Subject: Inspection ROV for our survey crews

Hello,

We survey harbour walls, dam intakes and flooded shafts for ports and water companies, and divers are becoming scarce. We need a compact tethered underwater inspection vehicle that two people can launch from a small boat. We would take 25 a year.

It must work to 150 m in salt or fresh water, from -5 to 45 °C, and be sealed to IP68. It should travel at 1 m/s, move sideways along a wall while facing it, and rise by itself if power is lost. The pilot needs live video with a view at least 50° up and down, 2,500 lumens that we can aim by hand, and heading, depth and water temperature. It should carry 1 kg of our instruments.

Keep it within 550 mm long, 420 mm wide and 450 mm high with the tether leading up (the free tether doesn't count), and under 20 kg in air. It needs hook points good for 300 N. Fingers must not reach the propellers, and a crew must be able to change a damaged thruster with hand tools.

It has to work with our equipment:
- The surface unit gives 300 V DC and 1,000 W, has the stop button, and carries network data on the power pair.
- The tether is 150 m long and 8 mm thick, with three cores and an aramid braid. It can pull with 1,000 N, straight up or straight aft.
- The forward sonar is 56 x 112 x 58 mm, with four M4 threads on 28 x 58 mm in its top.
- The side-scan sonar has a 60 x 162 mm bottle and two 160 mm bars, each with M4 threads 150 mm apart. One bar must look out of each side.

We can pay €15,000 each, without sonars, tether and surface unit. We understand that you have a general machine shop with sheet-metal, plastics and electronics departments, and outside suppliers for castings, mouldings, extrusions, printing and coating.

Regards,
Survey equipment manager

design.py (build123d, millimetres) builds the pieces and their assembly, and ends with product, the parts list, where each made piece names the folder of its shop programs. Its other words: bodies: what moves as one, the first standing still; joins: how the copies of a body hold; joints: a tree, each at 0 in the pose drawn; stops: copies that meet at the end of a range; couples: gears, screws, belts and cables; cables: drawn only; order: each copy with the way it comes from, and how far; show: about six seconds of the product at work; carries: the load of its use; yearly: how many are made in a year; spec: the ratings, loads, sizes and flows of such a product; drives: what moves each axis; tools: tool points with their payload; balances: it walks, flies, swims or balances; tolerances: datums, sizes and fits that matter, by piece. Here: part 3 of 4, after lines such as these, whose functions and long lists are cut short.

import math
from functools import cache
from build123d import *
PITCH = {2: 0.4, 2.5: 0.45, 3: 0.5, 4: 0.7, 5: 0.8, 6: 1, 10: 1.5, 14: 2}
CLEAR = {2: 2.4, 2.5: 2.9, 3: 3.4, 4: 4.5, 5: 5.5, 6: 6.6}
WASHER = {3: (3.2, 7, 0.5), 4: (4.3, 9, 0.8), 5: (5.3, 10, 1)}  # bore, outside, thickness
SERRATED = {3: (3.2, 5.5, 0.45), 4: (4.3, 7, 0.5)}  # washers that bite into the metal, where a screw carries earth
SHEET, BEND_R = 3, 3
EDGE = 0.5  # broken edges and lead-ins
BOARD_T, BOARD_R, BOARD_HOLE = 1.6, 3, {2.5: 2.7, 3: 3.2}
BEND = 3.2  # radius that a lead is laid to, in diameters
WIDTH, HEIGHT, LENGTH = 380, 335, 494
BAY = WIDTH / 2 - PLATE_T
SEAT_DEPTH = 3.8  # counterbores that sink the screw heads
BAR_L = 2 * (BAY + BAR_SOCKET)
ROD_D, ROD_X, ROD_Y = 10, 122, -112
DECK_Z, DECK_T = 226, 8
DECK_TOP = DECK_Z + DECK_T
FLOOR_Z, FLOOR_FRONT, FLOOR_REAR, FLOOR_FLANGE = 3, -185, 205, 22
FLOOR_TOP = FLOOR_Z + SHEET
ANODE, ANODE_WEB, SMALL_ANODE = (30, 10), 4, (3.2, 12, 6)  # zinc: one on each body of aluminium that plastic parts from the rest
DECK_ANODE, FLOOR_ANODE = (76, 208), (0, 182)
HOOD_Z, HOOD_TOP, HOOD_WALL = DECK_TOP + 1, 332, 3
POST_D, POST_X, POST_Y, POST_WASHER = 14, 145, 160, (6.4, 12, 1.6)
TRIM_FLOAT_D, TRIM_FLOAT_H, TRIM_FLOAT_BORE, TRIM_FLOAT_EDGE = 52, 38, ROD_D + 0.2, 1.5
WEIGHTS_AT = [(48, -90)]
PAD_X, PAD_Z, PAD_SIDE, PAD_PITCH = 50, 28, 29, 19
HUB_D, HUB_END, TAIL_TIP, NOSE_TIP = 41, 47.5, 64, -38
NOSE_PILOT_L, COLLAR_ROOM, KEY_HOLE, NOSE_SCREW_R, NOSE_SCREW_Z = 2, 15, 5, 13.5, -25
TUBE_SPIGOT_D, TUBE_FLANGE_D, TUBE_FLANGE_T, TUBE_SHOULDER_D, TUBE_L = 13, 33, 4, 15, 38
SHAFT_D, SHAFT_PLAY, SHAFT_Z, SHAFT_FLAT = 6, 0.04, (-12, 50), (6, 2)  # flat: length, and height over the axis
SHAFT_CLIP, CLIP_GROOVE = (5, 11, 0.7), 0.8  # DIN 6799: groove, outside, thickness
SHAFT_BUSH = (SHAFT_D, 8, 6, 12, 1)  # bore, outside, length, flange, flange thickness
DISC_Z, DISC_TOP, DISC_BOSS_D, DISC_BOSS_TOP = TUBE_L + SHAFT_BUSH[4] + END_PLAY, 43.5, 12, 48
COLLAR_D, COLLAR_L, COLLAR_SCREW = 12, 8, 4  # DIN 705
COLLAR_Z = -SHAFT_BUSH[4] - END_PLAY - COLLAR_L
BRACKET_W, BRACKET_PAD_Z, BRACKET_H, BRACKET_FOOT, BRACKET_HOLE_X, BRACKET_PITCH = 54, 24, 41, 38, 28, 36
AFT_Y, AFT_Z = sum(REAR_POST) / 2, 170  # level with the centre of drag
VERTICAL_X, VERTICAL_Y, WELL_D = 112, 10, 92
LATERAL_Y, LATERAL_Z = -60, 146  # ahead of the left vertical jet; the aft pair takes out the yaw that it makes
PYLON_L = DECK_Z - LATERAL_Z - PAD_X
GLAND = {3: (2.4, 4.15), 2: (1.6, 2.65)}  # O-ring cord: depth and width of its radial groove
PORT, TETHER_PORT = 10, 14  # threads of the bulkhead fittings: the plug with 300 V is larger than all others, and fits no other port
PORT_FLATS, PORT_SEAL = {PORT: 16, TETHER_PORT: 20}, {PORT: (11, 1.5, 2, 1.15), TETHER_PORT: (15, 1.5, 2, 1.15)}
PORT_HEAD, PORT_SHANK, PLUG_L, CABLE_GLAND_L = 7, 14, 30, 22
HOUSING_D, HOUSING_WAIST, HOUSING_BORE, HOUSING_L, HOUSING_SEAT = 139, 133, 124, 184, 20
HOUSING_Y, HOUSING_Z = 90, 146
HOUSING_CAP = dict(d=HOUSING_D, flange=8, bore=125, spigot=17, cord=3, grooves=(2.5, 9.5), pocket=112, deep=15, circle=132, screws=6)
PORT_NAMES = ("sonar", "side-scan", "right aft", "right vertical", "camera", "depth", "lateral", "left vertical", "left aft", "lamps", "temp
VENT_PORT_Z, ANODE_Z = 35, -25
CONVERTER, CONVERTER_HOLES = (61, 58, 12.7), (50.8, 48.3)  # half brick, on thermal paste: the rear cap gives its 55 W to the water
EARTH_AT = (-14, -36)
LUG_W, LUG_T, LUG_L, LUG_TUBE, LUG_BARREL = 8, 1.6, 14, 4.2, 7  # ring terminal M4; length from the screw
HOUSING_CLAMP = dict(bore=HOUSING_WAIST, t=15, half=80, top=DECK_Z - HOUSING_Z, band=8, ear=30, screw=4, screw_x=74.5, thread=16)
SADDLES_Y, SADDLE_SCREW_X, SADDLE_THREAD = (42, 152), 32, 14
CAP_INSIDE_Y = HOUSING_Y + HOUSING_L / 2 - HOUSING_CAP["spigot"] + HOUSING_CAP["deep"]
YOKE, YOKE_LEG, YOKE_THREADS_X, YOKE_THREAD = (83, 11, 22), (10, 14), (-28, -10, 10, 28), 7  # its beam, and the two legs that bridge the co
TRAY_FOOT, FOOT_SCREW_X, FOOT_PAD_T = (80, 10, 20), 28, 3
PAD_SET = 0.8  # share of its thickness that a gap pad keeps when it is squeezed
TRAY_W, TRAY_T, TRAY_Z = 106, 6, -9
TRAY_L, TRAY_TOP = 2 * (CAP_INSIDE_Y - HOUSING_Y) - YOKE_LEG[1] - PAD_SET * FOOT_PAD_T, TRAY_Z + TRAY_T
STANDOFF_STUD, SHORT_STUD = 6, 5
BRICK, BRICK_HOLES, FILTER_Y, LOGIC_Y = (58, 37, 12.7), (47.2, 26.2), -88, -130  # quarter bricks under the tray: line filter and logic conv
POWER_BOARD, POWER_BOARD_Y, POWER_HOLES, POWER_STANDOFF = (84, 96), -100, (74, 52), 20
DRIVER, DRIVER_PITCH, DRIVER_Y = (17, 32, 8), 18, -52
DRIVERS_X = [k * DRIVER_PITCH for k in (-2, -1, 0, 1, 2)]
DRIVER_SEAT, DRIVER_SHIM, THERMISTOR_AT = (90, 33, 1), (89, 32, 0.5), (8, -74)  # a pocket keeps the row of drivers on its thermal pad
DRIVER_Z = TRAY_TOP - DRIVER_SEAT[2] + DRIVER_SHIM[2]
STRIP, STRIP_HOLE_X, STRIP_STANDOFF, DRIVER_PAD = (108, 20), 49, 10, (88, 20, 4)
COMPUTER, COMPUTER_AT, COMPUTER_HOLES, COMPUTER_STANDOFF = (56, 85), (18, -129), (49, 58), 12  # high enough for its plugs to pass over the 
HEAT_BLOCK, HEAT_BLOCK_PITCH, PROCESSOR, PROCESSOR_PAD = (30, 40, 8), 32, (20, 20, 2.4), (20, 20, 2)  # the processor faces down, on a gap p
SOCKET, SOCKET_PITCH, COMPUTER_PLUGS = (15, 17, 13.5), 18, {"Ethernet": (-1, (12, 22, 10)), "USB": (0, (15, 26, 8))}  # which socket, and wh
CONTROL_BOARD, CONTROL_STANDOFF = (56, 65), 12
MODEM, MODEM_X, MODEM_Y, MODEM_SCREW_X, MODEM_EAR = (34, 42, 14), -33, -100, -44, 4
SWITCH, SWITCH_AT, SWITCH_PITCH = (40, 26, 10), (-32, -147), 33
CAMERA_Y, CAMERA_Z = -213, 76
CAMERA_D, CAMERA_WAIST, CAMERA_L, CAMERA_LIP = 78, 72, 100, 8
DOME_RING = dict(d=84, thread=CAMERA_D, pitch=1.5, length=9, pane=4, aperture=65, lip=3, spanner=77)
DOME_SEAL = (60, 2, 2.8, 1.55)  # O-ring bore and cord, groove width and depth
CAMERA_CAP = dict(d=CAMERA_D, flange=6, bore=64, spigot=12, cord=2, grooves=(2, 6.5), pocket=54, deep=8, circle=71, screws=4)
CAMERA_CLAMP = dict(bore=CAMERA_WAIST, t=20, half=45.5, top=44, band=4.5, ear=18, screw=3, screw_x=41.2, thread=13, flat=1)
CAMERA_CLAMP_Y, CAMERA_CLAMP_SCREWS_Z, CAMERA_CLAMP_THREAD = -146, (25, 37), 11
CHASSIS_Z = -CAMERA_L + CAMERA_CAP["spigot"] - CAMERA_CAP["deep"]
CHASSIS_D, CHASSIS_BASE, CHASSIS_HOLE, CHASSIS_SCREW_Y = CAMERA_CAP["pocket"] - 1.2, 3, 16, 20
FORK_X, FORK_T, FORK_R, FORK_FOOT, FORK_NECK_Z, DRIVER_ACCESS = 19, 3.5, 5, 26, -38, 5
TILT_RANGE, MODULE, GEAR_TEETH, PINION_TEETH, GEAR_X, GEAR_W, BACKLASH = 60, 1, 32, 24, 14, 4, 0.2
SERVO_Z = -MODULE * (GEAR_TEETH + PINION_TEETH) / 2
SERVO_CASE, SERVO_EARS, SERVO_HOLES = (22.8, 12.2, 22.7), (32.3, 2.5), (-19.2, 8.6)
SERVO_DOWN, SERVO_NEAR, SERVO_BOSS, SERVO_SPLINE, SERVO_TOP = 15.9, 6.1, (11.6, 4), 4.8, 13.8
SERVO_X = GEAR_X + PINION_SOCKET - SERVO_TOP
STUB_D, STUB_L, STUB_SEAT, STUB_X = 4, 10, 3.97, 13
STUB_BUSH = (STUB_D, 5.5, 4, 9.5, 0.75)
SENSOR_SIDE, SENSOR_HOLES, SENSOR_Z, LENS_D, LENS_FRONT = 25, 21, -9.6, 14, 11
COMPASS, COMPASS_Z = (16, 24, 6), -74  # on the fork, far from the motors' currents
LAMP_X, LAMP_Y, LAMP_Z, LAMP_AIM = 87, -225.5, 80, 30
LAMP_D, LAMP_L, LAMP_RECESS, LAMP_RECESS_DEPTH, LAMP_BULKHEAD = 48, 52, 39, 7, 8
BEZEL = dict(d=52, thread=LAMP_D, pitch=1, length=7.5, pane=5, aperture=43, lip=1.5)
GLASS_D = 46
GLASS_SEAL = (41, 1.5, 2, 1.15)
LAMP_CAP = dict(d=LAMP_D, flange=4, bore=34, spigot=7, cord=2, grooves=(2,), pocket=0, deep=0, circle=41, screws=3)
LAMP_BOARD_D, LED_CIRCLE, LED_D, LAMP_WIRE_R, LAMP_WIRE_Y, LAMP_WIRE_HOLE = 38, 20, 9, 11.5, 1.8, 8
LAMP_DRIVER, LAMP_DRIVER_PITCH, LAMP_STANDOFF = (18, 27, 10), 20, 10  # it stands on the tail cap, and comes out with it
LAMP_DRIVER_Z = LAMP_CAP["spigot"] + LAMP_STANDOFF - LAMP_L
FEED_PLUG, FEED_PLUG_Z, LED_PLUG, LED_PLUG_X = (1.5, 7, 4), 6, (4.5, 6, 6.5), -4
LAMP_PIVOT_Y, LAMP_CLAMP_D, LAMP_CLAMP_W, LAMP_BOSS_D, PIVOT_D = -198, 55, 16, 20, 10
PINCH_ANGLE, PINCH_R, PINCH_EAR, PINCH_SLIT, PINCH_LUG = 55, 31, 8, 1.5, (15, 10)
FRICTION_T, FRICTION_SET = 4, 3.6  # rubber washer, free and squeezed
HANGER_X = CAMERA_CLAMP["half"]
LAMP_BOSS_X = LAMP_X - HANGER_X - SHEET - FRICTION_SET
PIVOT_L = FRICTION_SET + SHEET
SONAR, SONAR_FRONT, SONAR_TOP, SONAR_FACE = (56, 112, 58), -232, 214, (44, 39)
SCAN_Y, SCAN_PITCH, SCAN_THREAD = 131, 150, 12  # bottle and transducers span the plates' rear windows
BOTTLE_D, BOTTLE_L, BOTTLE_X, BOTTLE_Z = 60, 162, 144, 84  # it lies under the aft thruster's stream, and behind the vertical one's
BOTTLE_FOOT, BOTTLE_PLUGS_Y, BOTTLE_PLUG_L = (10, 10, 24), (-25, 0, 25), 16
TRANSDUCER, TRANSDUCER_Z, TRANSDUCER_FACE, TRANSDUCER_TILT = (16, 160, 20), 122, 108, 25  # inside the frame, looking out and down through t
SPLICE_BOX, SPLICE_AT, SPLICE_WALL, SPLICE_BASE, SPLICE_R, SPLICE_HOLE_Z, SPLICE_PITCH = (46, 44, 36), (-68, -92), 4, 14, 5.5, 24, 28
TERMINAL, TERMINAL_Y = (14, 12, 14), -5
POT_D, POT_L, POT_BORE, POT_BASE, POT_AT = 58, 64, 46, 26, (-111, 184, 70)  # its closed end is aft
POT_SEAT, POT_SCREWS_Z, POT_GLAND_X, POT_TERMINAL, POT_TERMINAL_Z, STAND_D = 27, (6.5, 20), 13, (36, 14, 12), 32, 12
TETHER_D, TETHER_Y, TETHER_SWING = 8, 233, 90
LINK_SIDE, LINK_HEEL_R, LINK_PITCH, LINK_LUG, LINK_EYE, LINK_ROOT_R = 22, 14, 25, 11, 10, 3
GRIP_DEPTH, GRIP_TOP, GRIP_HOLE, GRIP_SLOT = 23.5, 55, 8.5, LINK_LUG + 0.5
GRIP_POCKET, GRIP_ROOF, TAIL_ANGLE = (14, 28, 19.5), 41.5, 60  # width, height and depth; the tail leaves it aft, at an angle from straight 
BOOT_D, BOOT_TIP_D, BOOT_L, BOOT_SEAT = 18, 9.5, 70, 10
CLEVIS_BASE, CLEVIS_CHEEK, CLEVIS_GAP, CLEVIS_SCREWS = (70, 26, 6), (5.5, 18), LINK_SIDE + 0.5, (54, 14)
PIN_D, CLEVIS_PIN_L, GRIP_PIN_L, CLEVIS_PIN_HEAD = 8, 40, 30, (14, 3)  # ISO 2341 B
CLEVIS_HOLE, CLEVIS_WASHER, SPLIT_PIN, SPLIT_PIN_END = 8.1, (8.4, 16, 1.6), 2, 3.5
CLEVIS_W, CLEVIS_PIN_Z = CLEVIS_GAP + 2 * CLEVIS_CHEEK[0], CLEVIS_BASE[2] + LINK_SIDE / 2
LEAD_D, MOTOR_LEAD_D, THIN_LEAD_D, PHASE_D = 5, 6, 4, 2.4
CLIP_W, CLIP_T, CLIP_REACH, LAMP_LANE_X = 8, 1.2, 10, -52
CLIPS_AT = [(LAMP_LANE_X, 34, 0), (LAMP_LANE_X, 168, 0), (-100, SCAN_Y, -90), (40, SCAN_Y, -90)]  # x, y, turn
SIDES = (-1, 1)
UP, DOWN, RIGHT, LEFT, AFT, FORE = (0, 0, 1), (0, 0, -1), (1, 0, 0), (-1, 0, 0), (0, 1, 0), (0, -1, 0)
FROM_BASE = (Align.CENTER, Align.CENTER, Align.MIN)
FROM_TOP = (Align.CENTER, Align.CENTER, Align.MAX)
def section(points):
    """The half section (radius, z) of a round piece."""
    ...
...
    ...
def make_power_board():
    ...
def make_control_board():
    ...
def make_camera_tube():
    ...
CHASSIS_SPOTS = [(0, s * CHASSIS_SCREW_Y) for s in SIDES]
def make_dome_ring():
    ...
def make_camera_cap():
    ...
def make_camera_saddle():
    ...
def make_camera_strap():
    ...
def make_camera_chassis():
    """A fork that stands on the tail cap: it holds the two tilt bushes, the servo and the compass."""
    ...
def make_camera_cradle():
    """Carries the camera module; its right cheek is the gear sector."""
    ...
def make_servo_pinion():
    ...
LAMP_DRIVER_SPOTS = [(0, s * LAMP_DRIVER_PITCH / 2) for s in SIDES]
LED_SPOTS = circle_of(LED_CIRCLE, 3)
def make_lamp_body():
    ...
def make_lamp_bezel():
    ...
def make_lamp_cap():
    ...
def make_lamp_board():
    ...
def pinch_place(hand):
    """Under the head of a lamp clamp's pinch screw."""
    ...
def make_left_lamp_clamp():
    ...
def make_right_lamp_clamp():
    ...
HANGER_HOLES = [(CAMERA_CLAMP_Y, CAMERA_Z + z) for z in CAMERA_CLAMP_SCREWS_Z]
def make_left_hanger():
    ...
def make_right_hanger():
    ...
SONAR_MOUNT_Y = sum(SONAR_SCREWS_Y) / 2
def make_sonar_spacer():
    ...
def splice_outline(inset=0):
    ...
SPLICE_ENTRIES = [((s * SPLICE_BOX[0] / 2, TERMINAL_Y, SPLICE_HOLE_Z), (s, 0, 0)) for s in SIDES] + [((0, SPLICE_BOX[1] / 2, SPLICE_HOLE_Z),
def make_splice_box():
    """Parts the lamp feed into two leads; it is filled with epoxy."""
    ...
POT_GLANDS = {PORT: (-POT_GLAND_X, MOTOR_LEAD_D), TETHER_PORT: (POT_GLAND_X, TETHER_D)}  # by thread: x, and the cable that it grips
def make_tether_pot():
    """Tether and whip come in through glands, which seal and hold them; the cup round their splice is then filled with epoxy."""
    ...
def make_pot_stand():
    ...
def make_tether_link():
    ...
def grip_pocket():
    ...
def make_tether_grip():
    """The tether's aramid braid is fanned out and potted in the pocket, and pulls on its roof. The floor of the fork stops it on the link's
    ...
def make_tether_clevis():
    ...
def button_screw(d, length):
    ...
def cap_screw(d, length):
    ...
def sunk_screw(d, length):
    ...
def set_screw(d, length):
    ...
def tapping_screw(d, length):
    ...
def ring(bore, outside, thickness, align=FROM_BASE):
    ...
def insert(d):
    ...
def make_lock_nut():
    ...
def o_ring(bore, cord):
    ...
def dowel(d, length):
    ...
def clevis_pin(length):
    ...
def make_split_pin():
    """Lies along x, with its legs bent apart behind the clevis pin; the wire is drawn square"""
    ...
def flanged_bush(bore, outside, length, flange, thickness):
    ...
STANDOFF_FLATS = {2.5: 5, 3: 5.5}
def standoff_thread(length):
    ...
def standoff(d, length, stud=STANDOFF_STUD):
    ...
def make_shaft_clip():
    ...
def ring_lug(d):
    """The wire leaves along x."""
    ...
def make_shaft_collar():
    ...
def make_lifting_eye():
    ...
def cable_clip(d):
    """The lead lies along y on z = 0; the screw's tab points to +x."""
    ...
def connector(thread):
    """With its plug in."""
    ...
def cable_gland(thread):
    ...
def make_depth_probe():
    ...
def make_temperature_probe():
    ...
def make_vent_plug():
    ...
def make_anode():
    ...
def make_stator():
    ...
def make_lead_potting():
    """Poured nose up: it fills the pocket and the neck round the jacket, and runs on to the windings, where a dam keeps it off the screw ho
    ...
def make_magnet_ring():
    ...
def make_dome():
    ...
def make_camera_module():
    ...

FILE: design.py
def make_servo_case():
    (long, wide, high), middle = SERVO_CASE, SERVO_NEAR - SERVO_CASE[0] / 2
    with BuildPart() as case:
        with Locations((middle, 0, -SERVO_DOWN)):
            Box(long, wide, high, align=FROM_BASE)
        with BuildSketch():
            with Locations((middle, 0)):
                RectangleRounded(SERVO_EARS[0], wide, 1)
            with Locations(*[(x, 0) for x in SERVO_HOLES]):
                Circle(2 / 2, mode=Mode.SUBTRACT)
        extrude(amount=SERVO_EARS[1])
        with Locations((0, 0, high - SERVO_DOWN)):
            Cylinder(SERVO_BOSS[0] / 2, SERVO_BOSS[1], align=FROM_BASE)
            with Locations((-6.6, 0)):
                Cylinder(2.8, SERVO_BOSS[1], align=FROM_BASE)
            with Locations((0, 0, SERVO_BOSS[1])):
                Hole(SERVO_SPLINE / 2 + 0.2, 2)
    return case.part


def make_servo_output():
    with BuildPart() as output, Locations((0, 0, SERVO_TOP)):
        Cylinder(SERVO_SPLINE / 2, 5, align=FROM_TOP)
        Hole(2 / 2, 4)
    return output.part


def make_emitter():
    with BuildPart() as led:
        revolve(section([(0, 0), (LED_D / 2, 0), (LED_D / 2, 1.6), (LED_D / 2 - 0.6, 1.6), (LED_D / 2 - 0.9, 4.5, 2.6), (0, 4.5)]), Axis.Z)
    return led.part


@cache
def disc(d, thickness):
    with BuildPart() as plain:
        Cylinder(d / 2, thickness, align=FROM_BASE)
        chamfer(plain.edges().filter_by(GeomType.CIRCLE), 0.3)
    return plain.part


@cache
def block(size):
    with BuildPart() as plain:
        Box(*size, align=FROM_BASE)
        fillet(plain.edges().filter_by(Axis.Z), 1.5)
    return plain.part


def make_lamp_driver():
    """The plugs of its feed and of the board's pigtail are drawn as one with it"""
    with BuildPart() as module:
        add(block(LAMP_DRIVER))
        with Locations(*LAMP_DRIVER_SPOTS):
            Hole(CLEAR[3] / 2)
        with Locations((LAMP_DRIVER[0] / 2, 0, FEED_PLUG_Z)):
            Box(*FEED_PLUG, align=(Align.MIN, Align.CENTER, Align.CENTER))
        with Locations((LED_PLUG_X, 0, LAMP_DRIVER[2])):
            Box(*LED_PLUG, align=FROM_BASE)
    return module.part


def brick(size, holes):
    """A potted module; z = 0 is its metal base."""
    with BuildPart() as module:
        Box(*size, align=FROM_TOP)
        fillet(module.edges().filter_by(Axis.Z), 2)
        with Locations(*grid(*holes)):
            Hole(CLEAR[3] / 2)
    return module.part


def make_modem():
    """A small boxed module with an ear at each end."""
    spots = [(x - MODEM_X, y - MODEM_Y) for x, y in MODEM_SPOTS]
    with BuildPart() as module:
        add(block(MODEM))
        with BuildSketch():
            with Locations((spots[0][0], 0)):
                SlotCenterToCenter(2 * spots[1][1], 2 * MODEM_EAR, rotation=90)
            with Locations(*spots):
                Circle(CLEAR[3] / 2, mode=Mode.SUBTRACT)
        extrude(amount=SHEET)
    return module.part


def make_switch():
    with BuildPart() as module:
        add(block(SWITCH))
        with Locations(*[(s * SWITCH_PITCH / 2, 0) for s in SIDES]):
            Hole(CLEAR[3] / 2)
    return module.part


COMPUTER_END = COMPUTER[1] - CONTROL_BOARD[1] / 2


def make_computer():
    with BuildPart() as computer:
        with BuildSketch():
            with Locations((0, COMPUTER_END - COMPUTER[1] / 2)):
                RectangleRounded(*COMPUTER, BOARD_R)
            with Locations(*grid(*COMPUTER_HOLES)):
                Circle(BOARD_HOLE[2.5] / 2, mode=Mode.SUBTRACT)
        extrude(amount=BOARD_T)
        with Locations(*[(k * SOCKET_PITCH, COMPUTER_END - SOCKET[1] / 2, BOARD_T) for k in (-1, 0, 1)]):
            Box(*SOCKET, align=FROM_BASE)  # one Ethernet and two USB sockets
        for k, plug in COMPUTER_PLUGS.values():
            with Locations((k * SOCKET_PITCH, COMPUTER_END + plug[1] / 2, BOARD_T + SOCKET[2] / 2)):
                Box(*plug)  # the plugs of its two leads are drawn as one with it
        Box(*PROCESSOR, align=FROM_TOP)
        with Locations((3.5 - COMPUTER[0] / 2, -18, BOARD_T)):
            Box(7, 9, 4, align=FROM_BASE)  # supply and serial socket
    return computer.part


def make_sonar_head():
    """z = 0 is its top, y = 0 its face."""
    wide, long, high = SONAR
    with BuildPart() as head:
        with Locations((0, long / 2)):
            Box(wide, long, high, align=FROM_TOP)
        chamfer(head.edges().filter_by(Axis.Y), 3)
        with Locations((0, 0, -3)):
            Box(SONAR_FACE[0], 4, SONAR_FACE[1], align=FROM_TOP, mode=Mode.SUBTRACT)
        with Locations(*[(x, y - SONAR_FRONT) for x, y in SONAR_SPOTS]):
            Hole(4 / 2, 8)
        with Locations(facing((0, long, -high / 2), AFT)):
            Cylinder(7.5, PLUG_L, align=FROM_BASE)
    return head.part


def make_sonar_face():
    with BuildPart() as face, Locations((0, 2, -3)):
        Box(SONAR_FACE[0], 3, SONAR_FACE[1], align=(Align.CENTER, Align.MAX, Align.MAX))
    return face.part


SCAN_FEET = [(0, s * SCAN_PITCH / 2, 0) for s in SIDES]


def make_sonar_bottle():
    """x = 0 is the face of the two feet on its end caps."""
    axis = BOTTLE_X - BAY
    with BuildPart() as bottle:
        with Locations(facing((axis, 0, 0), AFT)):
            Cylinder(BOTTLE_D / 2, BOTTLE_L)
        chamfer(bottle.edges().filter_by(GeomType.CIRCLE), EDGE)
        with Locations(*SCAN_FEET):
            Box(*BOTTLE_FOOT, align=(Align.MAX, Align.CENTER, Align.CENTER))
        with Locations(*[facing(at, RIGHT) for at in SCAN_FEET]):
            Hole(4 / 2, SCAN_THREAD)
        with Locations(*[facing((axis - BOTTLE_D / 2 - BOTTLE_PLUG_L, y, 0), LEFT) for y in BOTTLE_PLUGS_Y]):
            Cylinder(6, BOTTLE_PLUG_L + 3, align=FROM_TOP)
    return bottle.part


def make_transducer():
    """x = 0 is the face of its two feet; between them its acoustic face leans down."""
    half = TRANSDUCER[2] / 2
    with BuildPart() as bar:
        Box(*TRANSDUCER, align=(Align.MAX, Align.CENTER, Align.CENTER))
        fillet(bar.edges().filter_by(Axis.X), 3)
        extrude(section([(0, half), (0, -half), (-2 * half * math.tan(math.radians(TRANSDUCER_TILT)), -half)]), TRANSDUCER_FACE / 2, both=True, mode=Mode.SUBTRACT)
        with Locations(*[facing(at, RIGHT) for at in SCAN_FEET]):
            Hole(4 / 2, SCAN_THREAD)
    return bar.part


def make_splice_potting():
    with BuildPart() as epoxy:
        extrude(Plane.XY.offset(SPLICE_BASE) * splice_outline(SPLICE_WALL), SPLICE_BOX[2] - SPLICE_BASE - 1)
        with Locations((0, TERMINAL_Y, SPLICE_BASE)):
            add(block(TERMINAL), mode=Mode.SUBTRACT)
        for (x, y, z), out in SPLICE_ENTRIES:
            with Locations(facing((x, y, z), out)):
                Hole(LEAD_D / 2, math.hypot(x, y - TERMINAL_Y))
    return epoxy.part


def make_pot_potting():
    """Lies all round the terminal block, and on the jackets of both cables as far as their glands."""
    with BuildPart() as epoxy:
        with Locations((0, 0, POT_BASE)):
            Cylinder(POT_BORE / 2, POT_L - POT_BASE - 1, align=FROM_BASE)
        for d, (x, cable_d) in POT_GLANDS.items():
            with Locations((x, 0, PORT_SHANK)):
                Cylinder(d / 2, POT_BASE - PORT_SHANK, align=FROM_BASE)
                Cylinder(cable_d / 2, POT_TERMINAL_Z - PORT_SHANK, align=FROM_BASE, mode=Mode.SUBTRACT)
        with Locations((0, 0, POT_TERMINAL_Z)):
            add(block(POT_TERMINAL), mode=Mode.SUBTRACT)
    return epoxy.part


def grip_way():
    """The corners of the tether in its grip: the pocket's roof, the bend in the resin, and the start of the free tail."""
    bend = GRIP_ROOF - BEND * TETHER_D * math.tan(math.radians(TAIL_ANGLE / 2))
    down, aft = polar(2 * TETHER_D, TAIL_ANGLE)
    return [(0, 0, GRIP_ROOF + 1), (0, 0, bend), (0, aft, bend - down)]


def make_grip_potting():
    with BuildPart() as epoxy:
        extrude(grip_pocket(), GRIP_POCKET[2], dir=FORE)
        with Locations((0, 0, GRIP_ROOF)):
            Cylinder(GRIP_HOLE / 2, GRIP_TOP - BOOT_SEAT - GRIP_ROOF, align=FROM_BASE)
        add(lead_room(TETHER_D, grip_way()), mode=Mode.SUBTRACT)
    return epoxy.part


def make_bend_relief():
    bore, root = TETHER_D / 2 + 0.1, BOOT_D / 2 - 0.05
    with BuildPart() as boot:
        revolve(section([(bore, 0), (root, 0), (root, BOOT_SEAT + 2), (BOOT_TIP_D / 2, BOOT_L), (bore, BOOT_L)]), Axis.Z)
    return boot.part


# ================================================================ where things stand
def spot(place, at=(0, 0, 0)):
    return tuple((place * Pos(*at)).position)


def way(place, direction):
    return tuple(round(v, 6) + 0.0 for v in Vector(spot(place, direction)) - Vector(spot(place)))


def on_plate(side, holes, depth):
    """Places that look out of a side plate, depth under its outer face."""
    return [facing((side * (WIDTH / 2 - depth), y, z), (side, 0, 0)) for y, z in holes]


def squeezed(thickness, gap):
    """Where a soft pad begins, which is drawn at its free thickness in the middle of its gap."""
    return Pos(0, 0, (gap - thickness) / 2)


def on_level(spots, z, direction=UP):
    return [facing((x, y, z), direction) for x, y in spots]


FORWARD = Rot(90, 0, 0)  # z to the bow, y up
FLIP = Rot(0, 180, 0)
OUTLET = BRACKET_PAD_Z + PAD_Z  # from a thruster's lip to its bracket's foot
THRUSTERS = {  # place, turn of the motor lead, hand of the propeller
    "left aft": (Location(Plane((PAD_X - BAY, AFT_Y - PAD_Z, AFT_Z), x_dir=LEFT, z_dir=AFT)), -90, -1),
    "right aft": (Location(Plane((BAY - PAD_X, AFT_Y - PAD_Z, AFT_Z), x_dir=RIGHT, z_dir=AFT)), 90, 1),
    "left vertical": (Location(Plane((-VERTICAL_X, VERTICAL_Y, DECK_TOP + OUTLET), x_dir=RIGHT, z_dir=DOWN)), -90, -1),
    "right vertical": (Location(Plane((VERTICAL_X, VERTICAL_Y, DECK_TOP + OUTLET), x_dir=LEFT, z_dir=DOWN)), 90, 1),
    "lateral": (Location(Plane((OUTLET - BAY, LATERAL_Y, LATERAL_Z), x_dir=UP, z_dir=LEFT)), 0, 1)}
NOZZLES = [place for place, turn, hand in THRUSTERS.values()]
MOTORS = [place * Rot(0, 0, turn) for place, turn, hand in THRUSTERS.values()]
HANDS = [hand for place, turn, hand in THRUSTERS.values()]
BRACKETS = [place * Pos(PAD_X, 0, OUTLET) * Rot(180, 0, 0) for place in NOZZLES[2:4]]
BARS = [Location(Plane((-BAR_L / 2, y, z), x_dir=(0, 0, s), z_dir=RIGHT)) for s, (y, z) in zip(SIDES, BAR_HOLES)]
BAR_ANODES = [bar * facing(BAR_ANODE, AFT) for bar in BARS]
HOUSING = Pos(0, HOUSING_Y, HOUSING_Z) * FORWARD

HOUSING_ENDS = [HOUSING * turn * Pos(0, 0, HOUSING_L / 2) for turn in (Location(), FLIP)]
CAP_INSIDE = Pos(0, CAP_INSIDE_Y, HOUSING_Z)
TRAY = CAP_INSIDE * Pos(0, -YOKE_LEG[1])
DRIVER_TOP, COMPUTER_Z = DRIVER_Z + DRIVER[2], TRAY_TOP + COMPUTER_STANDOFF
STANDOFF_WASHER = (2.7, 6, 0.5)
CONTROL_Z = COMPUTER_Z + BOARD_T + STANDOFF_WASHER[2] + CONTROL_STANDOFF
CONVERTER_PLACE = CAP_INSIDE * Rot(-90, 0, 0)
EARTH_SEAT = CAP_INSIDE * Pos(EARTH_AT[0], 0, EARTH_AT[1]) * FORWARD
EARTH_LUG = EARTH_SEAT * Pos(0, 0, SERRATED[4][2])
FOOT_FACE = Location(Plane((0, -TRAY_L, TRAY_Z - TRAY_FOOT[2] / 2), x_dir=RIGHT, z_dir=FORE))
POWER_PLACE = Pos(0, POWER_BOARD_Y, TRAY_Z - POWER_STANDOFF) * FLIP
CAMERA = Pos(0, CAMERA_Y, CAMERA_Z) * FORWARD
CAMERA_END = CAMERA * Pos(0, 0, -CAMERA_L) * FLIP
CAMERA_HOLD = Pos(0, CAMERA_CLAMP_Y, CAMERA_Z) * FORWARD
SERVO = CAMERA * Location(Plane((SERVO_X, 0, SERVO_Z), x_dir=(0, 1, 0), z_dir=RIGHT))
LAMPS = [Pos(s * LAMP_X, LAMP_Y, LAMP_Z) * FORWARD * Rot(0, 0, 90 + 90 * s) for s in SIDES]
LAMP_ENDS = [lamp * Pos(0, 0, -LAMP_L) * Rot(180, 0, 0) for lamp in LAMPS]
LAMP_HOLDS = [lamp * Pos(0, 0, LAMP_Y - LAMP_PIVOT_Y) for lamp in LAMPS]
PINCHES = [hold * pinch_place(-s) for hold, s in zip(LAMP_HOLDS, SIDES)]
PIVOTS = [hold * facing((LAMP_BOSS_X + PIVOT_L, 0, 0), RIGHT) for hold in LAMP_HOLDS]
SADDLES = [Pos(0, y, HOUSING_Z) * FORWARD for y in SADDLES_Y]
SPLICE = Pos(*SPLICE_AT, FLOOR_TOP)
POT = Pos(*POT_AT) * FORWARD * Rot(0, 0, 180)
POT_PORTS = {d: POT * Pos(x, 0) * FLIP for d, (x, cable_d) in POT_GLANDS.items()}
CLEVIS = Pos(0, TETHER_Y, DECK_TOP)
LINK = CLEVIS * Pos(0, 0, CLEVIS_PIN_Z)
GRIP = LINK * Pos(0, 0, LINK_PITCH)
PINS = [(LINK * Location(Plane((-CLEVIS_W / 2, 0, 0), x_dir=AFT, z_dir=LEFT)), CLEVIS_W, CLEVIS_PIN_L),  # under the head, width of the fork, length
        (GRIP * Location(Plane((0, -GRIP_DEPTH / 2, 0), x_dir=RIGHT, z_dir=FORE)), GRIP_DEPTH, GRIP_PIN_L)]
BOTTLE = Pos(BAY, SCAN_Y, BOTTLE_Z)
TRANSDUCERS = [Pos(s * BAY, SCAN_Y, TRANSDUCER_Z) * Rot(0, 0, 90 - 90 * s) for s in SIDES]
CAPS = [(end, HOUSING_CAP) for end in HOUSING_ENDS] + [(CAMERA_END, CAMERA_CAP)] + [(end, LAMP_CAP) for end in LAMP_ENDS]
HOUSING_SCREWS, *TAIL_SCREWS = [[end * Pos(*p, cap["flange"]) for end, cap in caps for p in cap_screws(cap)] for caps in (CAPS[:2], *zip(CAPS[2:]))]
SMALL_ANODES = [screws[-2] for screws in TAIL_SCREWS]  # low on the camera, outboard on the lamps
REAR_PORTS = {name: HOUSING_ENDS[1] * Pos(-x, z, HOUSING_CAP["flange"]) for name, (x, z) in PORTS.items()}
TAIL_PORTS = [end * Pos(0, 0, cap["flange"]) for end, cap in CAPS[2:]]  # camera, left lamp, right lamp
CONNECTORS = TAIL_PORTS + [REAR_PORTS[name] for name in PORT_NAMES if name not in ("depth", "temperature")]
VENT_PLACE = HOUSING_ENDS[0] * Pos(0, VENT_PORT_Z, HOUSING_CAP["flange"])
PORT_PLACES = {PORT: [*CONNECTORS, REAR_PORTS["depth"], REAR_PORTS["temperature"], VENT_PLACE, POT_PORTS[PORT]], TETHER_PORT: [REAR_PORTS["tether"], POT_PORTS[TETHER_PORT]]}
ANODES = [HOUSING_ENDS[0] * Pos(0, ANODE_Z, HOUSING_CAP["flange"]), facing((*DECK_ANODE, DECK_Z), DOWN), facing((*FLOOR_ANODE, FLOOR_TOP), UP)]
LARGE_WASHER = {4: (4.3, 16, 1.2), 6: (6.4, 18, 1.6)}
EYE_Z = HOOD_TOP + LARGE_WASHER[6][2]


def cap_seals(caps):
    return [end * Pos(0, 0, -z - GLAND[cap["cord"]][1] / 2) for end, cap in caps for z in cap["grooves"]]


def seal_size(cap):
    return math.floor(groove_root(cap)), cap["cord"]


def face_seal(seal):
    """Height of a squeezed O-ring's middle over the mouth of its groove."""
    return -seal[3] / 2


def port_seals(d):
    return copies(o_ring(*PORT_SEAL[d][:2]), each(PORT_PLACES[d], Pos(0, 0, -face_seal(PORT_SEAL[d]))))


def plate_places(d, lift=0):
    return [place for s in SIDES for place in on_plate(s, plate_screws(s)[d], SEAT_DEPTH - lift)]


def lock_nut_places():
    flanges = [facing((s * (BAY - SHEET), y, z), (-s, 0, 0)) for s in SIDES for y, z in FLOOR_HOLES]
    return flanges + on_level(CLIP_SPOTS, FLOOR_TOP + 2 * CLIP_T) + on_level(CLEVIS_SPOTS, DECK_Z, DOWN)


def copies(piece, places):
    return [place * piece for place in places]


def each(places, *inside):
    return [place * part for place in places for part in inside]


if __name__ == "__main__":
    assembly = Compound(children=[
        Location(Plane.YZ.offset(-BAY)) * make_left_side_plate(),  # Left side plate-1
        Location(Plane.YZ.offset(BAY)) * make_right_side_plate(),  # Right side plate-1
        Pos(0, 0, DECK_Z) * make_deck(),  # Deck-1
        Pos(0, 0, FLOOR_Z) * make_floor(),  # Floor-1
        *copies(make_cross_bar(), BARS),  # Cross bar
        *copies(make_rod(), on_level(ROD_SPOTS, FLOOR_TOP)),  # Rod
        *copies(button_screw(3, 14), plate_places(3, WASHER[3][2])),  # Thread-locked plate screw M3
        *copies(button_screw(4, 20), plate_places(4, WASHER[4][2])),  # Thread-locked plate screw M4
        *copies(button_screw(5, 20), plate_places(5, WASHER[5][2])),  # Thread-locked plate screw M5
        *copies(ring(*WASHER[3]), plate_places(3)),  # Washer M3
        *copies(ring(*WASHER[4]), plate_places(4)),  # Washer M4
        *copies(ring(*WASHER[5]), plate_places(5)),  # Washer M5
        *copies(make_lock_nut(), lock_nut_places()),  # Lock nut
        *copies(sunk_screw(4, 16), on_level(ROD_SPOTS, DECK_TOP)),  # Deck screw with thread lock
        *copies(sunk_screw(4, 20), on_level(SADDLE_SPOTS, DECK_TOP)),  # Saddle screw
        *copies(button_screw(4, 10), on_level(ROD_SPOTS + weight_spots(WEIGHTS_AT), FLOOR_Z, DOWN)),  # Floor screw with thread lock
        *copies(make_trim_weight(), [Pos(*p, FLOOR_TOP) for p in WEIGHTS_AT]),  # Trim weight
        Pos(ROD_X, ROD_Y, DECK_Z - TRIM_FLOAT_H) * make_trim_float(),  # Trim float-1
        *copies(cable_clip(LEAD_D), [Pos(x, y, FLOOR_TOP) * Rot(0, 0, turn) for x, y, turn in CLIPS_AT]),  # Cable clip
        *copies(button_screw(4, 12), on_level(CLIP_SPOTS, FLOOR_Z, DOWN)),  # Clip screw
        *copies(make_anode(), ANODES),  # Anode
        *copies(button_screw(4, 8), each(ANODES, Pos(0, 0, ANODE_WEB))),  # Anode screw
        *copies(cap_screw(3, 12), each(BAR_ANODES, Pos(0, 0, SMALL_ANODE[2]))),  # Bar anode screw

        Pos(0, 0, HOOD_Z) * make_hood(),  # Hood-1
        *copies(make_grille(), [Pos(s * VERTICAL_X, VERTICAL_Y, HOOD_TOP) for s in SIDES]),  # Grille
        *copies(make_hood_post(), on_level(POST_SPOTS, DECK_TOP)),  # Hood post
        Pos(0, -POST_Y, DECK_TOP) * make_front_float_block(),  # Front float block-1
        Pos(0, POST_Y, DECK_TOP) * Rot(0, 0, 180) * make_rear_float_block(),  # Rear float block-1
        *copies(ring(*POST_WASHER), on_level(POST_SPOTS, DECK_Z, DOWN)),  # Post washer
        *copies(cap_screw(6, 20), on_level(POST_SPOTS, DECK_Z - POST_WASHER[2], DOWN)),  # Post screw with thread lock
        *copies(make_lifting_eye(), [Pos(*p, EYE_Z) for p in POST_SPOTS]),  # Lifting eye
        *copies(ring(*LARGE_WASHER[6]), on_level(POST_SPOTS, HOOD_TOP)),  # Hood washer

        *copies(make_nozzle(), NOZZLES),  # Nozzle
        *copies(make_motor_base(), MOTORS),  # Motor base
        *copies(make_nose_cone(), MOTORS),  # Nose cone
        *copies(make_bearing_tube(), MOTORS),  # Bearing tube
        *copies(flanged_bush(*SHAFT_BUSH), each(MOTORS, FLIP, Pos(0, 0, TUBE_L))),  # Shaft bush
        *copies(make_stator(), MOTORS),  # Thruster stator
        *copies(make_lead_potting(), MOTORS),  # Lead potting
        *copies(make_magnet_ring(), MOTORS),  # Thruster rotor
        *copies(make_rotor_disc(), MOTORS),  # Rotor disc
        *copies(make_thruster_shaft(), MOTORS),  # Thruster shaft
        *copies(make_shaft_clip(), each(MOTORS, Pos(0, 0, DISC_BOSS_TOP))),  # Shaft clip
        *copies(make_shaft_collar(), each(MOTORS, Pos(0, 0, COLLAR_Z))),  # Shaft collar
        *copies(set_screw(COLLAR_SCREW, 4), each(MOTORS, facing((-SHAFT_FLAT[1] - 4, 0, SHAFT_FLAT_Z), LEFT))),  # Collar screw with thread lock
        *copies(make_left_hand_propeller(), [motor for motor, hand in zip(MOTORS, HANDS) if hand < 0]),  # Left-hand propeller
        *copies(make_right_hand_propeller(), [motor for motor, hand in zip(MOTORS, HANDS) if hand > 0]),  # Right-hand propeller
        *copies(button_screw(3, 8), each(MOTORS, *on_level(PROP_SCREWS, HUB_END))),  # Propeller screw with thread lock
        *copies(cap_screw(3, 35), each(MOTORS, *on_level(NOSE_SCREWS, NOSE_SCREW_Z, DOWN))),  # Nose screw with thread lock
        *copies(tapping_screw(2.9, 9.5), each(NOZZLES, *ARM_SCREWS)),  # Arm screw
        *copies(insert(3), each(NOZZLES, *[facing((PAD_X, y, z), RIGHT) for y, z in PAD_HOLES])),  # Pad insert
        *copies(make_thruster_bracket(), BRACKETS),  # Thruster bracket
        *copies(button_screw(3, 8), each(NOZZLES[2:4], *[facing((PAD_X + SHEET, y, z), RIGHT) for y, z in PAD_HOLES])),  # Pad screw with thread lock
        *copies(button_screw(4, 10), on_level(BRACKET_SPOTS, DECK_TOP + SHEET)),  # Bracket screw with thread lock
        Pos(BRACKET_PAD_Z - BAY, LATERAL_Y, DECK_Z - PYLON_L) * make_thruster_pylon(),  # Thruster pylon-1
        *copies(ring(*WASHER[3]), on_level(PYLON_SPOTS, DECK_TOP)),  # Pylon washer
        *copies(cap_screw(3, 45), on_level(PYLON_SPOTS, DECK_TOP + WASHER[3][2])),  # Pylon screw with thread lock

        HOUSING * make_housing_tube(),  # Housing tube-1
        HOUSING_ENDS[0] * make_front_cap(),  # Front cap-1
        HOUSING_ENDS[1] * make_rear_cap(),  # Rear cap-1
        *copies(o_ring(*seal_size(HOUSING_CAP)), cap_seals(CAPS[:2])),  # Housing O-ring
        *copies(ring(*SERRATED[3]), HOUSING_SCREWS),  # Serrated washer M3
        *copies(cap_screw(3, 16), each(HOUSING_SCREWS, Pos(0, 0, SERRATED[3][2]))),  # Housing screw
        *copies(connector(PORT), CONNECTORS),  # Bulkhead connector
        REAR_PORTS["tether"] * connector(TETHER_PORT),  # Tether connector-1
        REAR_PORTS["depth"] * make_depth_probe(),  # Depth sensor-1
        REAR_PORTS["temperature"] * make_temperature_probe(),  # Temperature sensor-1
        VENT_PLACE * make_vent_plug(),  # Vent plug-1
        *port_seals(PORT),  # Port O-ring
        *port_seals(TETHER_PORT),  # Tether O-ring
        *copies(make_housing_saddle(), SADDLES),  # Housing saddle
        *copies(make_housing_strap(), SADDLES),  # Housing strap
        *copies(cap_screw(4, 45), each(SADDLES, *[facing((s * HOUSING_CLAMP["screw_x"], -HOUSING_CLAMP["ear"], 0), FORE) for s in SIDES])),  # Housing strap screw

        TRAY * Pos(0, 0, TRAY_Z) * make_board_tray(),  # Board tray-1
        TRAY * Pos(0, 0, TRAY_TOP) * make_tray_yoke(),  # Tray yoke-1
        *copies(button_screw(3, 12), each([TRAY], *on_level(YOKE_SPOTS, TRAY_Z, DOWN))),  # Yoke screw with thread lock
        *copies(cap_screw(3, 30), each([TRAY], *[facing((x, -YOKE[1], z), FORE) for x, z in TRAY_SCREWS])),  # Tray screw with thread lock
        TRAY * Pos(0, FOOT_SPOTS[0][1], TRAY_Z) * make_tray_foot(),  # Tray foot-1
        *copies(cap_screw(3, 25), each([TRAY], *on_level(FOOT_SPOTS, TRAY_Z - TRAY_FOOT[2], DOWN))),  # Foot screw with thread lock
        TRAY * FOOT_FACE * squeezed(FOOT_PAD_T, PAD_SET * FOOT_PAD_T) * block((TRAY_FOOT[0], TRAY_FOOT[2], FOOT_PAD_T)),  # Foot pad-1
        CONVERTER_PLACE * brick(CONVERTER, CONVERTER_HOLES),  # Power converter-1
        *copies(button_screw(3, 18), each([CONVERTER_PLACE], *on_level(grid(*CONVERTER_HOLES), -CONVERTER[2], DOWN))),  # Converter screw
        TRAY * Pos(0, FILTER_Y, TRAY_Z) * brick(BRICK, BRICK_HOLES),  # Line filter-1
        TRAY * Pos(0, LOGIC_Y, TRAY_Z) * brick(BRICK, BRICK_HOLES),  # Logic converter-1
        *copies(button_screw(3, 18), each([TRAY], *on_level(BRICK_SPOTS, TRAY_Z - BRICK[2], DOWN))),  # Brick screw
        EARTH_SEAT * ring(*SERRATED[4]),  # Serrated washer M4-1
        EARTH_LUG * ring_lug(4),  # Earth lug-1
        EARTH_LUG * Pos(0, 0, LUG_T) * button_screw(4, 6),  # Earth screw with thread lock-1
        *copies(standoff(3, POWER_STANDOFF), each([TRAY], *on_level(POWER_SPOTS, TRAY_Z, DOWN))),  # Power standoff
        TRAY * POWER_PLACE * make_power_board(),  # Power board-1
        *copies(button_screw(3, 6), each([TRAY], *on_level(POWER_SPOTS, TRAY_Z - POWER_STANDOFF - BOARD_T, DOWN))),  # Power board screw
        TRAY * Pos(0, DRIVER_Y, DRIVER_Z - DRIVER_SHIM[2]) * block(DRIVER_SHIM),  # Thermal pad-1
        *copies(block(DRIVER), [TRAY * Pos(x, DRIVER_Y, DRIVER_Z) for x in DRIVERS_X]),  # Motor driver
        TRAY * Pos(*THERMISTOR_AT, TRAY_TOP) * ring_lug(3),  # Tray thermistor-1
        TRAY * Pos(*THERMISTOR_AT, TRAY_TOP + LUG_T) * button_screw(3, 6),  # Thermistor screw-1
        *copies(standoff(3, STRIP_STANDOFF), each([TRAY], *on_level(STRIP_SPOTS, TRAY_TOP))),  # Strip standoff
        TRAY * Pos(0, DRIVER_Y, DRIVER_TOP) * squeezed(DRIVER_PAD[2], TRAY_TOP + STRIP_STANDOFF - DRIVER_TOP) * block(DRIVER_PAD),  # Driver pad-1
        TRAY * Pos(0, DRIVER_Y, TRAY_TOP + STRIP_STANDOFF) * make_driver_strip(),  # Driver strip-1
        *copies(button_screw(3, 8), each([TRAY], *on_level(STRIP_SPOTS, TRAY_TOP + STRIP_STANDOFF + SHEET))),  # Strip screw
        TRAY * Pos(*COMPUTER_AT, TRAY_TOP) * make_heat_block(),  # Heat block-1
        *copies(sunk_screw(3, 12), each([TRAY], *on_level(HEAT_BLOCK_SPOTS, TRAY_TOP + HEAT_BLOCK[2]))),  # Heat block screw
        TRAY * Pos(*COMPUTER_AT, TRAY_TOP + HEAT_BLOCK[2]) * squeezed(PROCESSOR_PAD[2], PAD_SET * PROCESSOR_PAD[2]) * block(PROCESSOR_PAD),  # Processor pad-1
        *copies(standoff(2.5, COMPUTER_STANDOFF, SHORT_STUD), each([TRAY], *on_level(COMPUTER_SPOTS, TRAY_TOP))),  # Computer standoff
        TRAY * Pos(*COMPUTER_AT, COMPUTER_Z) * make_computer(),  # Computer-1
        *copies(ring(*STANDOFF_WASHER), each([TRAY], *on_level(COMPUTER_SPOTS, COMPUTER_Z + BOARD_T))),  # Standoff washer
        *copies(standoff(2.5, CONTROL_STANDOFF), each([TRAY], *on_level(COMPUTER_SPOTS, CONTROL_Z - CONTROL_STANDOFF))),  # Control standoff
        TRAY * Pos(*COMPUTER_AT, CONTROL_Z) * make_control_board(),  # Control board-1
        *copies(button_screw(2.5, 6), each([TRAY], *on_level(COMPUTER_SPOTS, CONTROL_Z + BOARD_T))),  # Control board screw
        TRAY * Pos(MODEM_X, MODEM_Y, TRAY_TOP) * make_modem(),  # Tether modem-1
        *copies(button_screw(3, 6), each([TRAY], *on_level(MODEM_SPOTS, TRAY_TOP + SHEET))),  # Modem screw
        TRAY * Pos(*SWITCH_AT, TRAY_TOP) * make_switch(),  # Ethernet switch-1
        *copies(button_screw(3, 14), each([TRAY], *on_level(SWITCH_SPOTS, TRAY_TOP + SWITCH[2]))),  # Switch screw

        CAMERA * make_camera_tube(),  # Camera tube-1
        CAMERA * make_dome(),  # Dome window-1
        CAMERA * make_dome_ring(),  # Dome ring-1
        CAMERA * Pos(0, 0, face_seal(DOME_SEAL)) * o_ring(*DOME_SEAL[:2]),  # Dome O-ring-1
        CAMERA_END * make_camera_cap(),  # Camera cap-1
        *copies(o_ring(*seal_size(CAMERA_CAP)), cap_seals(CAPS[2:3])),  # Camera O-ring
        *copies(cap_screw(3, 12), [place for screws in TAIL_SCREWS for place in screws[:-2] + screws[-1:]]),  # Tail cap screw
        *copies(ring(*SMALL_ANODE), SMALL_ANODES + BAR_ANODES),  # Small anode
        *copies(cap_screw(3, 18), each(SMALL_ANODES, Pos(0, 0, SMALL_ANODE[2]))),  # Small anode screw
        CAMERA * make_camera_chassis(),  # Camera chassis-1
        *copies(button_screw(3, 8), each([CAMERA], *on_level(CHASSIS_SPOTS, CHASSIS_Z + CHASSIS_BASE))),  # Chassis screw
        *copies(flanged_bush(*STUB_BUSH), [CAMERA * facing((s * FORK_X, 0, 0), (-s, 0, 0)) for s in SIDES]),  # Tilt bush
        *copies(dowel(STUB_D, STUB_L), [CAMERA * facing((s * STUB_X, 0, 0), (s, 0, 0)) for s in SIDES]),  # Tilt stub
        CAMERA * Location(Plane((FORK_X, 0, COMPASS_Z), x_dir=(0, 1, 0), z_dir=LEFT)) * block(COMPASS),  # Compass-1
        CAMERA * make_camera_cradle(),  # Camera cradle-1
        CAMERA * make_camera_module(),  # Camera module-1
        *copies(tapping_screw(2, 6), each([CAMERA], *on_level(grid(SENSOR_HOLES, SENSOR_HOLES), SENSOR_Z + BOARD_T))),  # Camera screw
        SERVO * make_servo_case(),  # Tilt servo case-1
        SERVO * make_servo_output(),  # Tilt servo output-1
        *copies(tapping_screw(2, 8), each([SERVO], *on_level([(x, 0) for x in SERVO_HOLES], 0, DOWN))),  # Servo screw
        SERVO * Pos(0, 0, GEAR_X - SERVO_X) * Rot(0, 0, 180 / PINION_TEETH) * make_servo_pinion(),  # Servo pinion-1
        SERVO * Pos(0, 0, GEAR_X + GEAR_W - SERVO_X) * cap_screw(2, 5),  # Pinion screw with thread lock-1
        CAMERA_HOLD * make_camera_saddle(),  # Camera saddle-1
        CAMERA_HOLD * make_camera_strap(),  # Camera strap-1
        *copies(cap_screw(3, 30), [CAMERA_HOLD * facing((s * CAMERA_CLAMP["screw_x"], -CAMERA_CLAMP["ear"], 0), FORE) for s in SIDES]),  # Camera strap screw
        Pos(-HANGER_X, 0, 0) * make_left_hanger(),  # Left hanger-1
        Pos(HANGER_X, 0, 0) * make_right_hanger(),  # Right hanger-1
        *copies(button_screw(4, 10), on_level(HANGER_SPOTS, DECK_Z - SHEET, DOWN)),  # Hanger screw with thread lock
        *copies(button_screw(4, 12), [facing((s * (HANGER_X + SHEET), y, z), (s, 0, 0)) for s in SIDES for y, z in HANGER_HOLES]),  # Camera saddle screw

        *copies(make_lamp_body(), LAMPS),  # Lamp body
        *copies(make_lamp_bezel(), LAMPS),  # Lamp bezel
        *copies(disc(GLASS_D, BEZEL["pane"]), LAMPS),  # Lamp glass
        *copies(o_ring(*GLASS_SEAL[:2]), each(LAMPS, Pos(0, 0, face_seal(GLASS_SEAL)))),  # Glass O-ring
        *copies(make_lamp_board(), each(LAMPS, Pos(0, 0, -LAMP_RECESS_DEPTH))),  # Lamp board
        *copies(make_emitter(), each(LAMPS, *on_level(LED_SPOTS, BOARD_T - LAMP_RECESS_DEPTH))),  # LED emitter
        *copies(button_screw(2.5, 6), each(LAMPS, Pos(0, 0, BOARD_T - LAMP_RECESS_DEPTH))),  # Lamp board screw
        *copies(standoff(3, LAMP_STANDOFF, SHORT_STUD), each(LAMPS, *on_level(LAMP_DRIVER_SPOTS, LAMP_DRIVER_Z - LAMP_STANDOFF))),  # Lamp standoff
        *copies(make_lamp_driver(), each(LAMPS, Pos(0, 0, LAMP_DRIVER_Z))),  # Lamp driver
        *copies(button_screw(3, 14), each(LAMPS, *on_level(LAMP_DRIVER_SPOTS, LAMP_DRIVER_Z + LAMP_DRIVER[2]))),  # Lamp driver screw
        *copies(make_lamp_cap(), LAMP_ENDS),  # Lamp cap
        *copies(o_ring(*seal_size(LAMP_CAP)), cap_seals(CAPS[3:])),  # Lamp O-ring
        LAMP_HOLDS[0] * make_left_lamp_clamp(),  # Left lamp clamp-1
        LAMP_HOLDS[1] * make_right_lamp_clamp(),  # Right lamp clamp-1
        *copies(insert(3), each(PINCHES, Pos(0, 0, -2 * PINCH_EAR) * FLIP)),  # Pinch insert
        *copies(cap_screw(3, 16), PINCHES),  # Pinch screw
        *copies(insert(4), PIVOTS),  # Pivot insert
        *copies(ring(PIVOT_D, LAMP_BOSS_D, FRICTION_T), each(PIVOTS, Pos(0, 0, -SHEET - (FRICTION_T + FRICTION_SET) / 2))),  # Friction washer
        *copies(ring(*LARGE_WASHER[4]), PIVOTS),  # Pivot washer
        *copies(button_screw(4, 8), each(PIVOTS, Pos(0, 0, LARGE_WASHER[4][2]))),  # Pivot screw with thread lock

        Pos(0, SONAR_FRONT, SONAR_TOP) * make_sonar_head(),  # Sonar head-1
        Pos(0, SONAR_FRONT, SONAR_TOP) * make_sonar_face(),  # Sonar window-1
        Pos(0, SONAR_MOUNT_Y, SONAR_TOP) * make_sonar_spacer(),  # Sonar spacer-1
        *copies(sunk_screw(4, 25), on_level(SONAR_SPOTS, DECK_TOP)),  # Sonar screw with thread lock
        BOTTLE * make_sonar_bottle(),  # Side-scan bottle-1
        *copies(make_transducer(), TRANSDUCERS),  # Side-scan transducer
        SPLICE * make_splice_box(),  # Splice box-1
        *copies(button_screw(4, 12), on_level(SPLICE_SPOTS, FLOOR_Z, DOWN)),  # Splice box screw
        SPLICE * Pos(0, TERMINAL_Y, SPLICE_BASE) * block(TERMINAL),  # Lamp terminal block-1
        SPLICE * make_splice_potting(),  # Splice potting-1
        POT * make_tether_pot(),  # Tether pot-1
        POT_PORTS[PORT] * cable_gland(PORT),  # Whip gland-1
        POT_PORTS[TETHER_PORT] * cable_gland(TETHER_PORT),  # Tether gland-1

        POT * Pos(0, 0, POT_TERMINAL_Z) * block(POT_TERMINAL),  # Tether terminal block-1
        POT * make_pot_potting(),  # Tether potting-1
        *copies(make_pot_stand(), on_level(STAND_SPOTS, FLOOR_TOP)),  # Pot stand
        *copies(button_screw(5, 50), on_level(STAND_SPOTS, FLOOR_Z, DOWN)),  # Stand screw
        CLEVIS * make_tether_clevis(),  # Tether clevis-1
        *copies(button_screw(4, 20), on_level(CLEVIS_SPOTS, DECK_TOP + CLEVIS_BASE[2])),  # Clevis screw
        PINS[0][0] * clevis_pin(CLEVIS_PIN_L),  # Clevis pin-1
        PINS[1][0] * clevis_pin(GRIP_PIN_L),  # Grip pin-1
        *copies(ring(*CLEVIS_WASHER), [pin * Pos(0, 0, -fork - CLEVIS_WASHER[2]) for pin, fork, length in PINS]),  # Clevis washer
        *copies(make_split_pin(), [pin * Pos(0, 0, SPLIT_PIN_END - length) * Rot(0, 0, 180) for pin, fork, length in PINS]),  # Split pin
        LINK * make_tether_link(),  # Tether link-1
        GRIP * make_tether_grip(),  # Tether grip-1
        GRIP * make_grip_potting(),  # Grip potting-1
        GRIP * Pos(0, 0, GRIP_TOP - BOOT_SEAT) * make_bend_relief(),  # Bend relief-1
    ])


# ================================================================ pieces
def made(material, finish, names, **more):
    return {name: {"folder": name.lower().replace(" ", "_").replace("-", "_"), "material": material, "finish": finish, **more} for name in names}


def thread(male, d, start, end, pitch=None):
    return {"male": male, "d": d, "pitch": pitch or PITCH[d], "from": start, "to": end}


def stainless(standard, *names):
    return {name: {"bought": standard, "material": "stainless steel 316", "finish": "stainless steel"} for name in names}


def unit(bought, material, finish, grams=None, *threads):
    """Without grams, it weighs what its material does."""
    return {"bought": bought, "material": material, "finish": finish, **({"grams": grams} if grams else {}), **({"threads": threads} if threads else {})}


def nitrile(size):
    return {"bought": f"ORING {size[0]}x{size[1]}", "material": "rubber NBR", "finish": "black rubber"}


def fitting(bought, finish, grams, d=PORT):
    return unit(bought, "anodised aluminium", finish, grams, thread(True, d, (0, 0, 0), (0, 0, -PORT_SHANK)))


def spacer(d, length, grams, stud=STANDOFF_STUD):
    return unit(f"male-female hexagon standoff M{d} x {length} + {stud}, {STANDOFF_FLATS[d]} across flats, brass", "brass", "brass", grams,
                thread(True, d, (0, 0, -1.5 * PITCH[d]), (0, 0, -stud)), thread(False, d, (0, 0, length), (0, 0, length - standoff_thread(length))))


def scan_threads():
    return [thread(False, 4, (0, y, 0), (-SCAN_THREAD, y, 0)) for x, y, z in SCAN_FEET]


def retainer_thread(male, ring):
    return [thread(male, ring["thread"], (0, 0, 0), (0, 0, -ring["length"]), ring["pitch"])]


ALUMINIUM, SHEET_ALUMINIUM, ACETAL = "aluminium 6061-T6", "aluminium 5052-H32", "acetal (POM)"
BLACK_ANODISED, BLACK, WHITE, TETHER_COLOUR = "black anodised", "black plastic", "white plastic", "#c9d96a plastic"
MOTOR = "frameless brushless outrunner motor 30 x 20, 24 V 300 W, 0.55 N m, sensorless, potted to run flooded"
SERVO_NAME = "hobby servo micro 13 g, metal gears, 5 V, 0.18 N m, 180 degrees"
SONAR_NAME = "forward-looking imaging sonar 900 kHz, 24 V 10 W, Ethernet, rated 300 m"
SIDE_SCAN = "side-scan sonar 450 kHz, 24 V 6 W, Ethernet, rated 300 m"
PIECES = {
    **made("HDPE", BLACK, ["Left side plate", "Right side plate"]),
    **made(ALUMINIUM, "aluminium", ["Deck", "Cross bar", "Hood post", "Board tray", "Tray yoke", "Tray foot", "Heat block"]),
    **made(ALUMINIUM, BLACK_ANODISED, ["Rod", "Housing tube", "Front cap", "Rear cap", "Camera cap", "Lamp cap", "Tether grip", "Tether link", "Tether clevis"]),
    **made(ALUMINIUM, BLACK_ANODISED, ["Camera tube"], threads=retainer_thread(True, DOME_RING)),
    **made(ALUMINIUM, BLACK_ANODISED, ["Dome ring"], threads=retainer_thread(False, DOME_RING)),
    **made(ALUMINIUM, BLACK_ANODISED, ["Lamp body"], threads=retainer_thread(True, BEZEL)),
    **made(ALUMINIUM, "aluminium", ["Lamp bezel"], threads=retainer_thread(False, BEZEL)),
    **made(SHEET_ALUMINIUM, "aluminium", ["Floor", "Left hanger", "Right hanger", "Driver strip"]),
    **made(SHEET_ALUMINIUM, BLACK_ANODISED, ["Thruster bracket"]),
    **made("stainless steel 316", "black paint", ["Trim weight"]),
    **made("stainless steel 316", "stainless steel", ["Thruster shaft", "Bearing tube", "Rotor disc"]),  # one metal with their screws, as no anode reaches them
    **made("ASA", WHITE, ["Hood"]),
    **made("foam", "#e8dfa8 foam", ["Front float block", "Rear float block"]),
    **made("foam", "white foam", ["Trim float"]),
    **made("PA12", BLACK, ["Grille", "Nozzle", "Motor base", "Nose cone", "Left-hand propeller", "Right-hand propeller", "Camera chassis", "Camera cradle", "Left lamp clamp", "Right lamp clamp", "Thruster pylon"]),
    **made(ACETAL, BLACK, ["Housing saddle", "Housing strap", "Camera saddle", "Camera strap", "Sonar spacer", "Pot stand", "Servo pinion"]),
    **made("ABS", WHITE, ["Splice box", "Tether pot"]),
    **made("FR4", "green", ["Power board", "Control board"]),
    **made("FR4", WHITE, ["Lamp board"]),

    # Thread lock is a nylon patch on the screw, which harms none of the plastics.
    **stainless("ISO7380 M2.5x6", "Control board screw", "Lamp board screw"),
    **stainless("ISO7380 M3x6", "Power board screw", "Modem screw", "Thermistor screw"),
    **stainless("ISO7380 M3x8", "Propeller screw with thread lock", "Pad screw with thread lock", "Strip screw", "Chassis screw"),
    **stainless("ISO7380 M3x12", "Yoke screw with thread lock"),
    **stainless("ISO7380 M3x14", "Thread-locked plate screw M3", "Switch screw", "Lamp driver screw"),
    **stainless("ISO7380 M3x18", "Converter screw", "Brick screw"),
    **stainless("ISO7380 M4x6", "Earth screw with thread lock"),
    **stainless("ISO7380 M4x8", "Anode screw", "Pivot screw with thread lock"),
    **stainless("ISO7380 M4x10", "Floor screw with thread lock", "Bracket screw with thread lock", "Hanger screw with thread lock"),
    **stainless("ISO7380 M4x12", "Clip screw", "Camera saddle screw", "Splice box screw"),
    **stainless("ISO7380 M4x20", "Thread-locked plate screw M4", "Clevis screw"),
    **stainless("ISO7380 M5x20", "Thread-locked plate screw M5"),
    **stainless("ISO7380 M5x50", "Stand screw"),
    **stainless("ISO4762 M6x20", "Post screw with thread lock"),
    **stainless("ISO7089 M6", "Post washer"),
    **stainless("ISO4762 M2x5", "Pinion screw with thread lock"),
    **stainless("ISO4762 M3x12", "Tail cap screw", "Bar anode screw"),
    **stainless("ISO4762 M3x16", "Housing screw", "Pinch screw"),
    **stainless("ISO4762 M3x18", "Small anode screw"),
    **stainless("ISO4762 M3x25", "Foot screw with thread lock"),
    **stainless("ISO4762 M3x30", "Camera strap screw", "Tray screw with thread lock"),
    **stainless("ISO4762 M3x35", "Nose screw with thread lock"),
    **stainless("ISO4762 M3x45", "Pylon screw with thread lock"),
    **stainless("ISO4762 M4x45", "Housing strap screw"),
    **stainless("ISO10642 M3x12", "Heat block screw"),
    **stainless("ISO10642 M4x16", "Deck screw with thread lock"),
    **stainless("ISO10642 M4x20", "Saddle screw"),
    **stainless("ISO10642 M4x25", "Sonar screw with thread lock"),
    **stainless("ISO4026 M4x4", "Collar screw with thread lock"),
    **stainless("TAPPING 2.9x9.5", "Arm screw"),
    **stainless("TAPPING 2x6", "Camera screw"),
    **stainless("TAPPING 2x8", "Servo screw"),
    **stainless("ISO10511 M4", "Lock nut"),
    **{f"Washer M{d}": stainless(f"ISO7089 M{d}", "washer")["washer"] for d in WASHER},
    **stainless("INSERT M3x6", "Pad insert", "Pinch insert"),
    **stainless("INSERT M4x8", "Pivot insert"),
    **stainless("ISO7089 M2.5", "Standoff washer"),
    **stainless("ISO7089 M3", "Pylon washer"),
    **stainless("ISO7089 M8", "Clevis washer"),
    **{f"Serrated washer M{d}": unit(f"serrated safety washer M{d}, {outside} x {t}, stainless A4", "stainless steel 316", "stainless steel") for d, (bore, outside, t) in SERRATED.items()},
    "Clevis pin": unit(f"clevis pin ISO2341 B {PIN_D} x {CLEVIS_PIN_L}, 2 mm cross hole, stainless A4", "stainless steel 316", "stainless steel", 19),
    "Grip pin": unit(f"clevis pin ISO2341 B {PIN_D} x {GRIP_PIN_L}, 2 mm cross hole, stainless A4", "stainless steel 316", "stainless steel", 15),
    "Split pin": {**unit("opened split pin ISO1234 2 x 16, in 8 mm pin, stainless A4", "stainless steel 316", "stainless steel"), "flexible": True},
    "Shaft clip": {**stainless(f"DIN6799 {SHAFT_CLIP[0]}", "clip")["clip"], "flexible": True},
    # The grooved half of each stub bites into the cradle; it is drawn plain
    "Tilt stub": unit(f"half-length grooved pin ISO 8745, {STUB_D} x {STUB_L}, stainless", "stainless steel 303", "stainless steel", 1),
    "Hood washer": unit("large washer ISO7093 M6, 18 x 1.6, stainless A4", "stainless steel 316", "stainless steel", 2.8),
    "Pivot washer": unit("large washer M4, 16 x 1.2, stainless A4", "stainless steel 316", "stainless steel", 1.8),
    "Friction washer": unit("rubber washer 10 x 20 x 4, EPDM 60 Shore A", "rubber EPDM", "black rubber", 1.1),
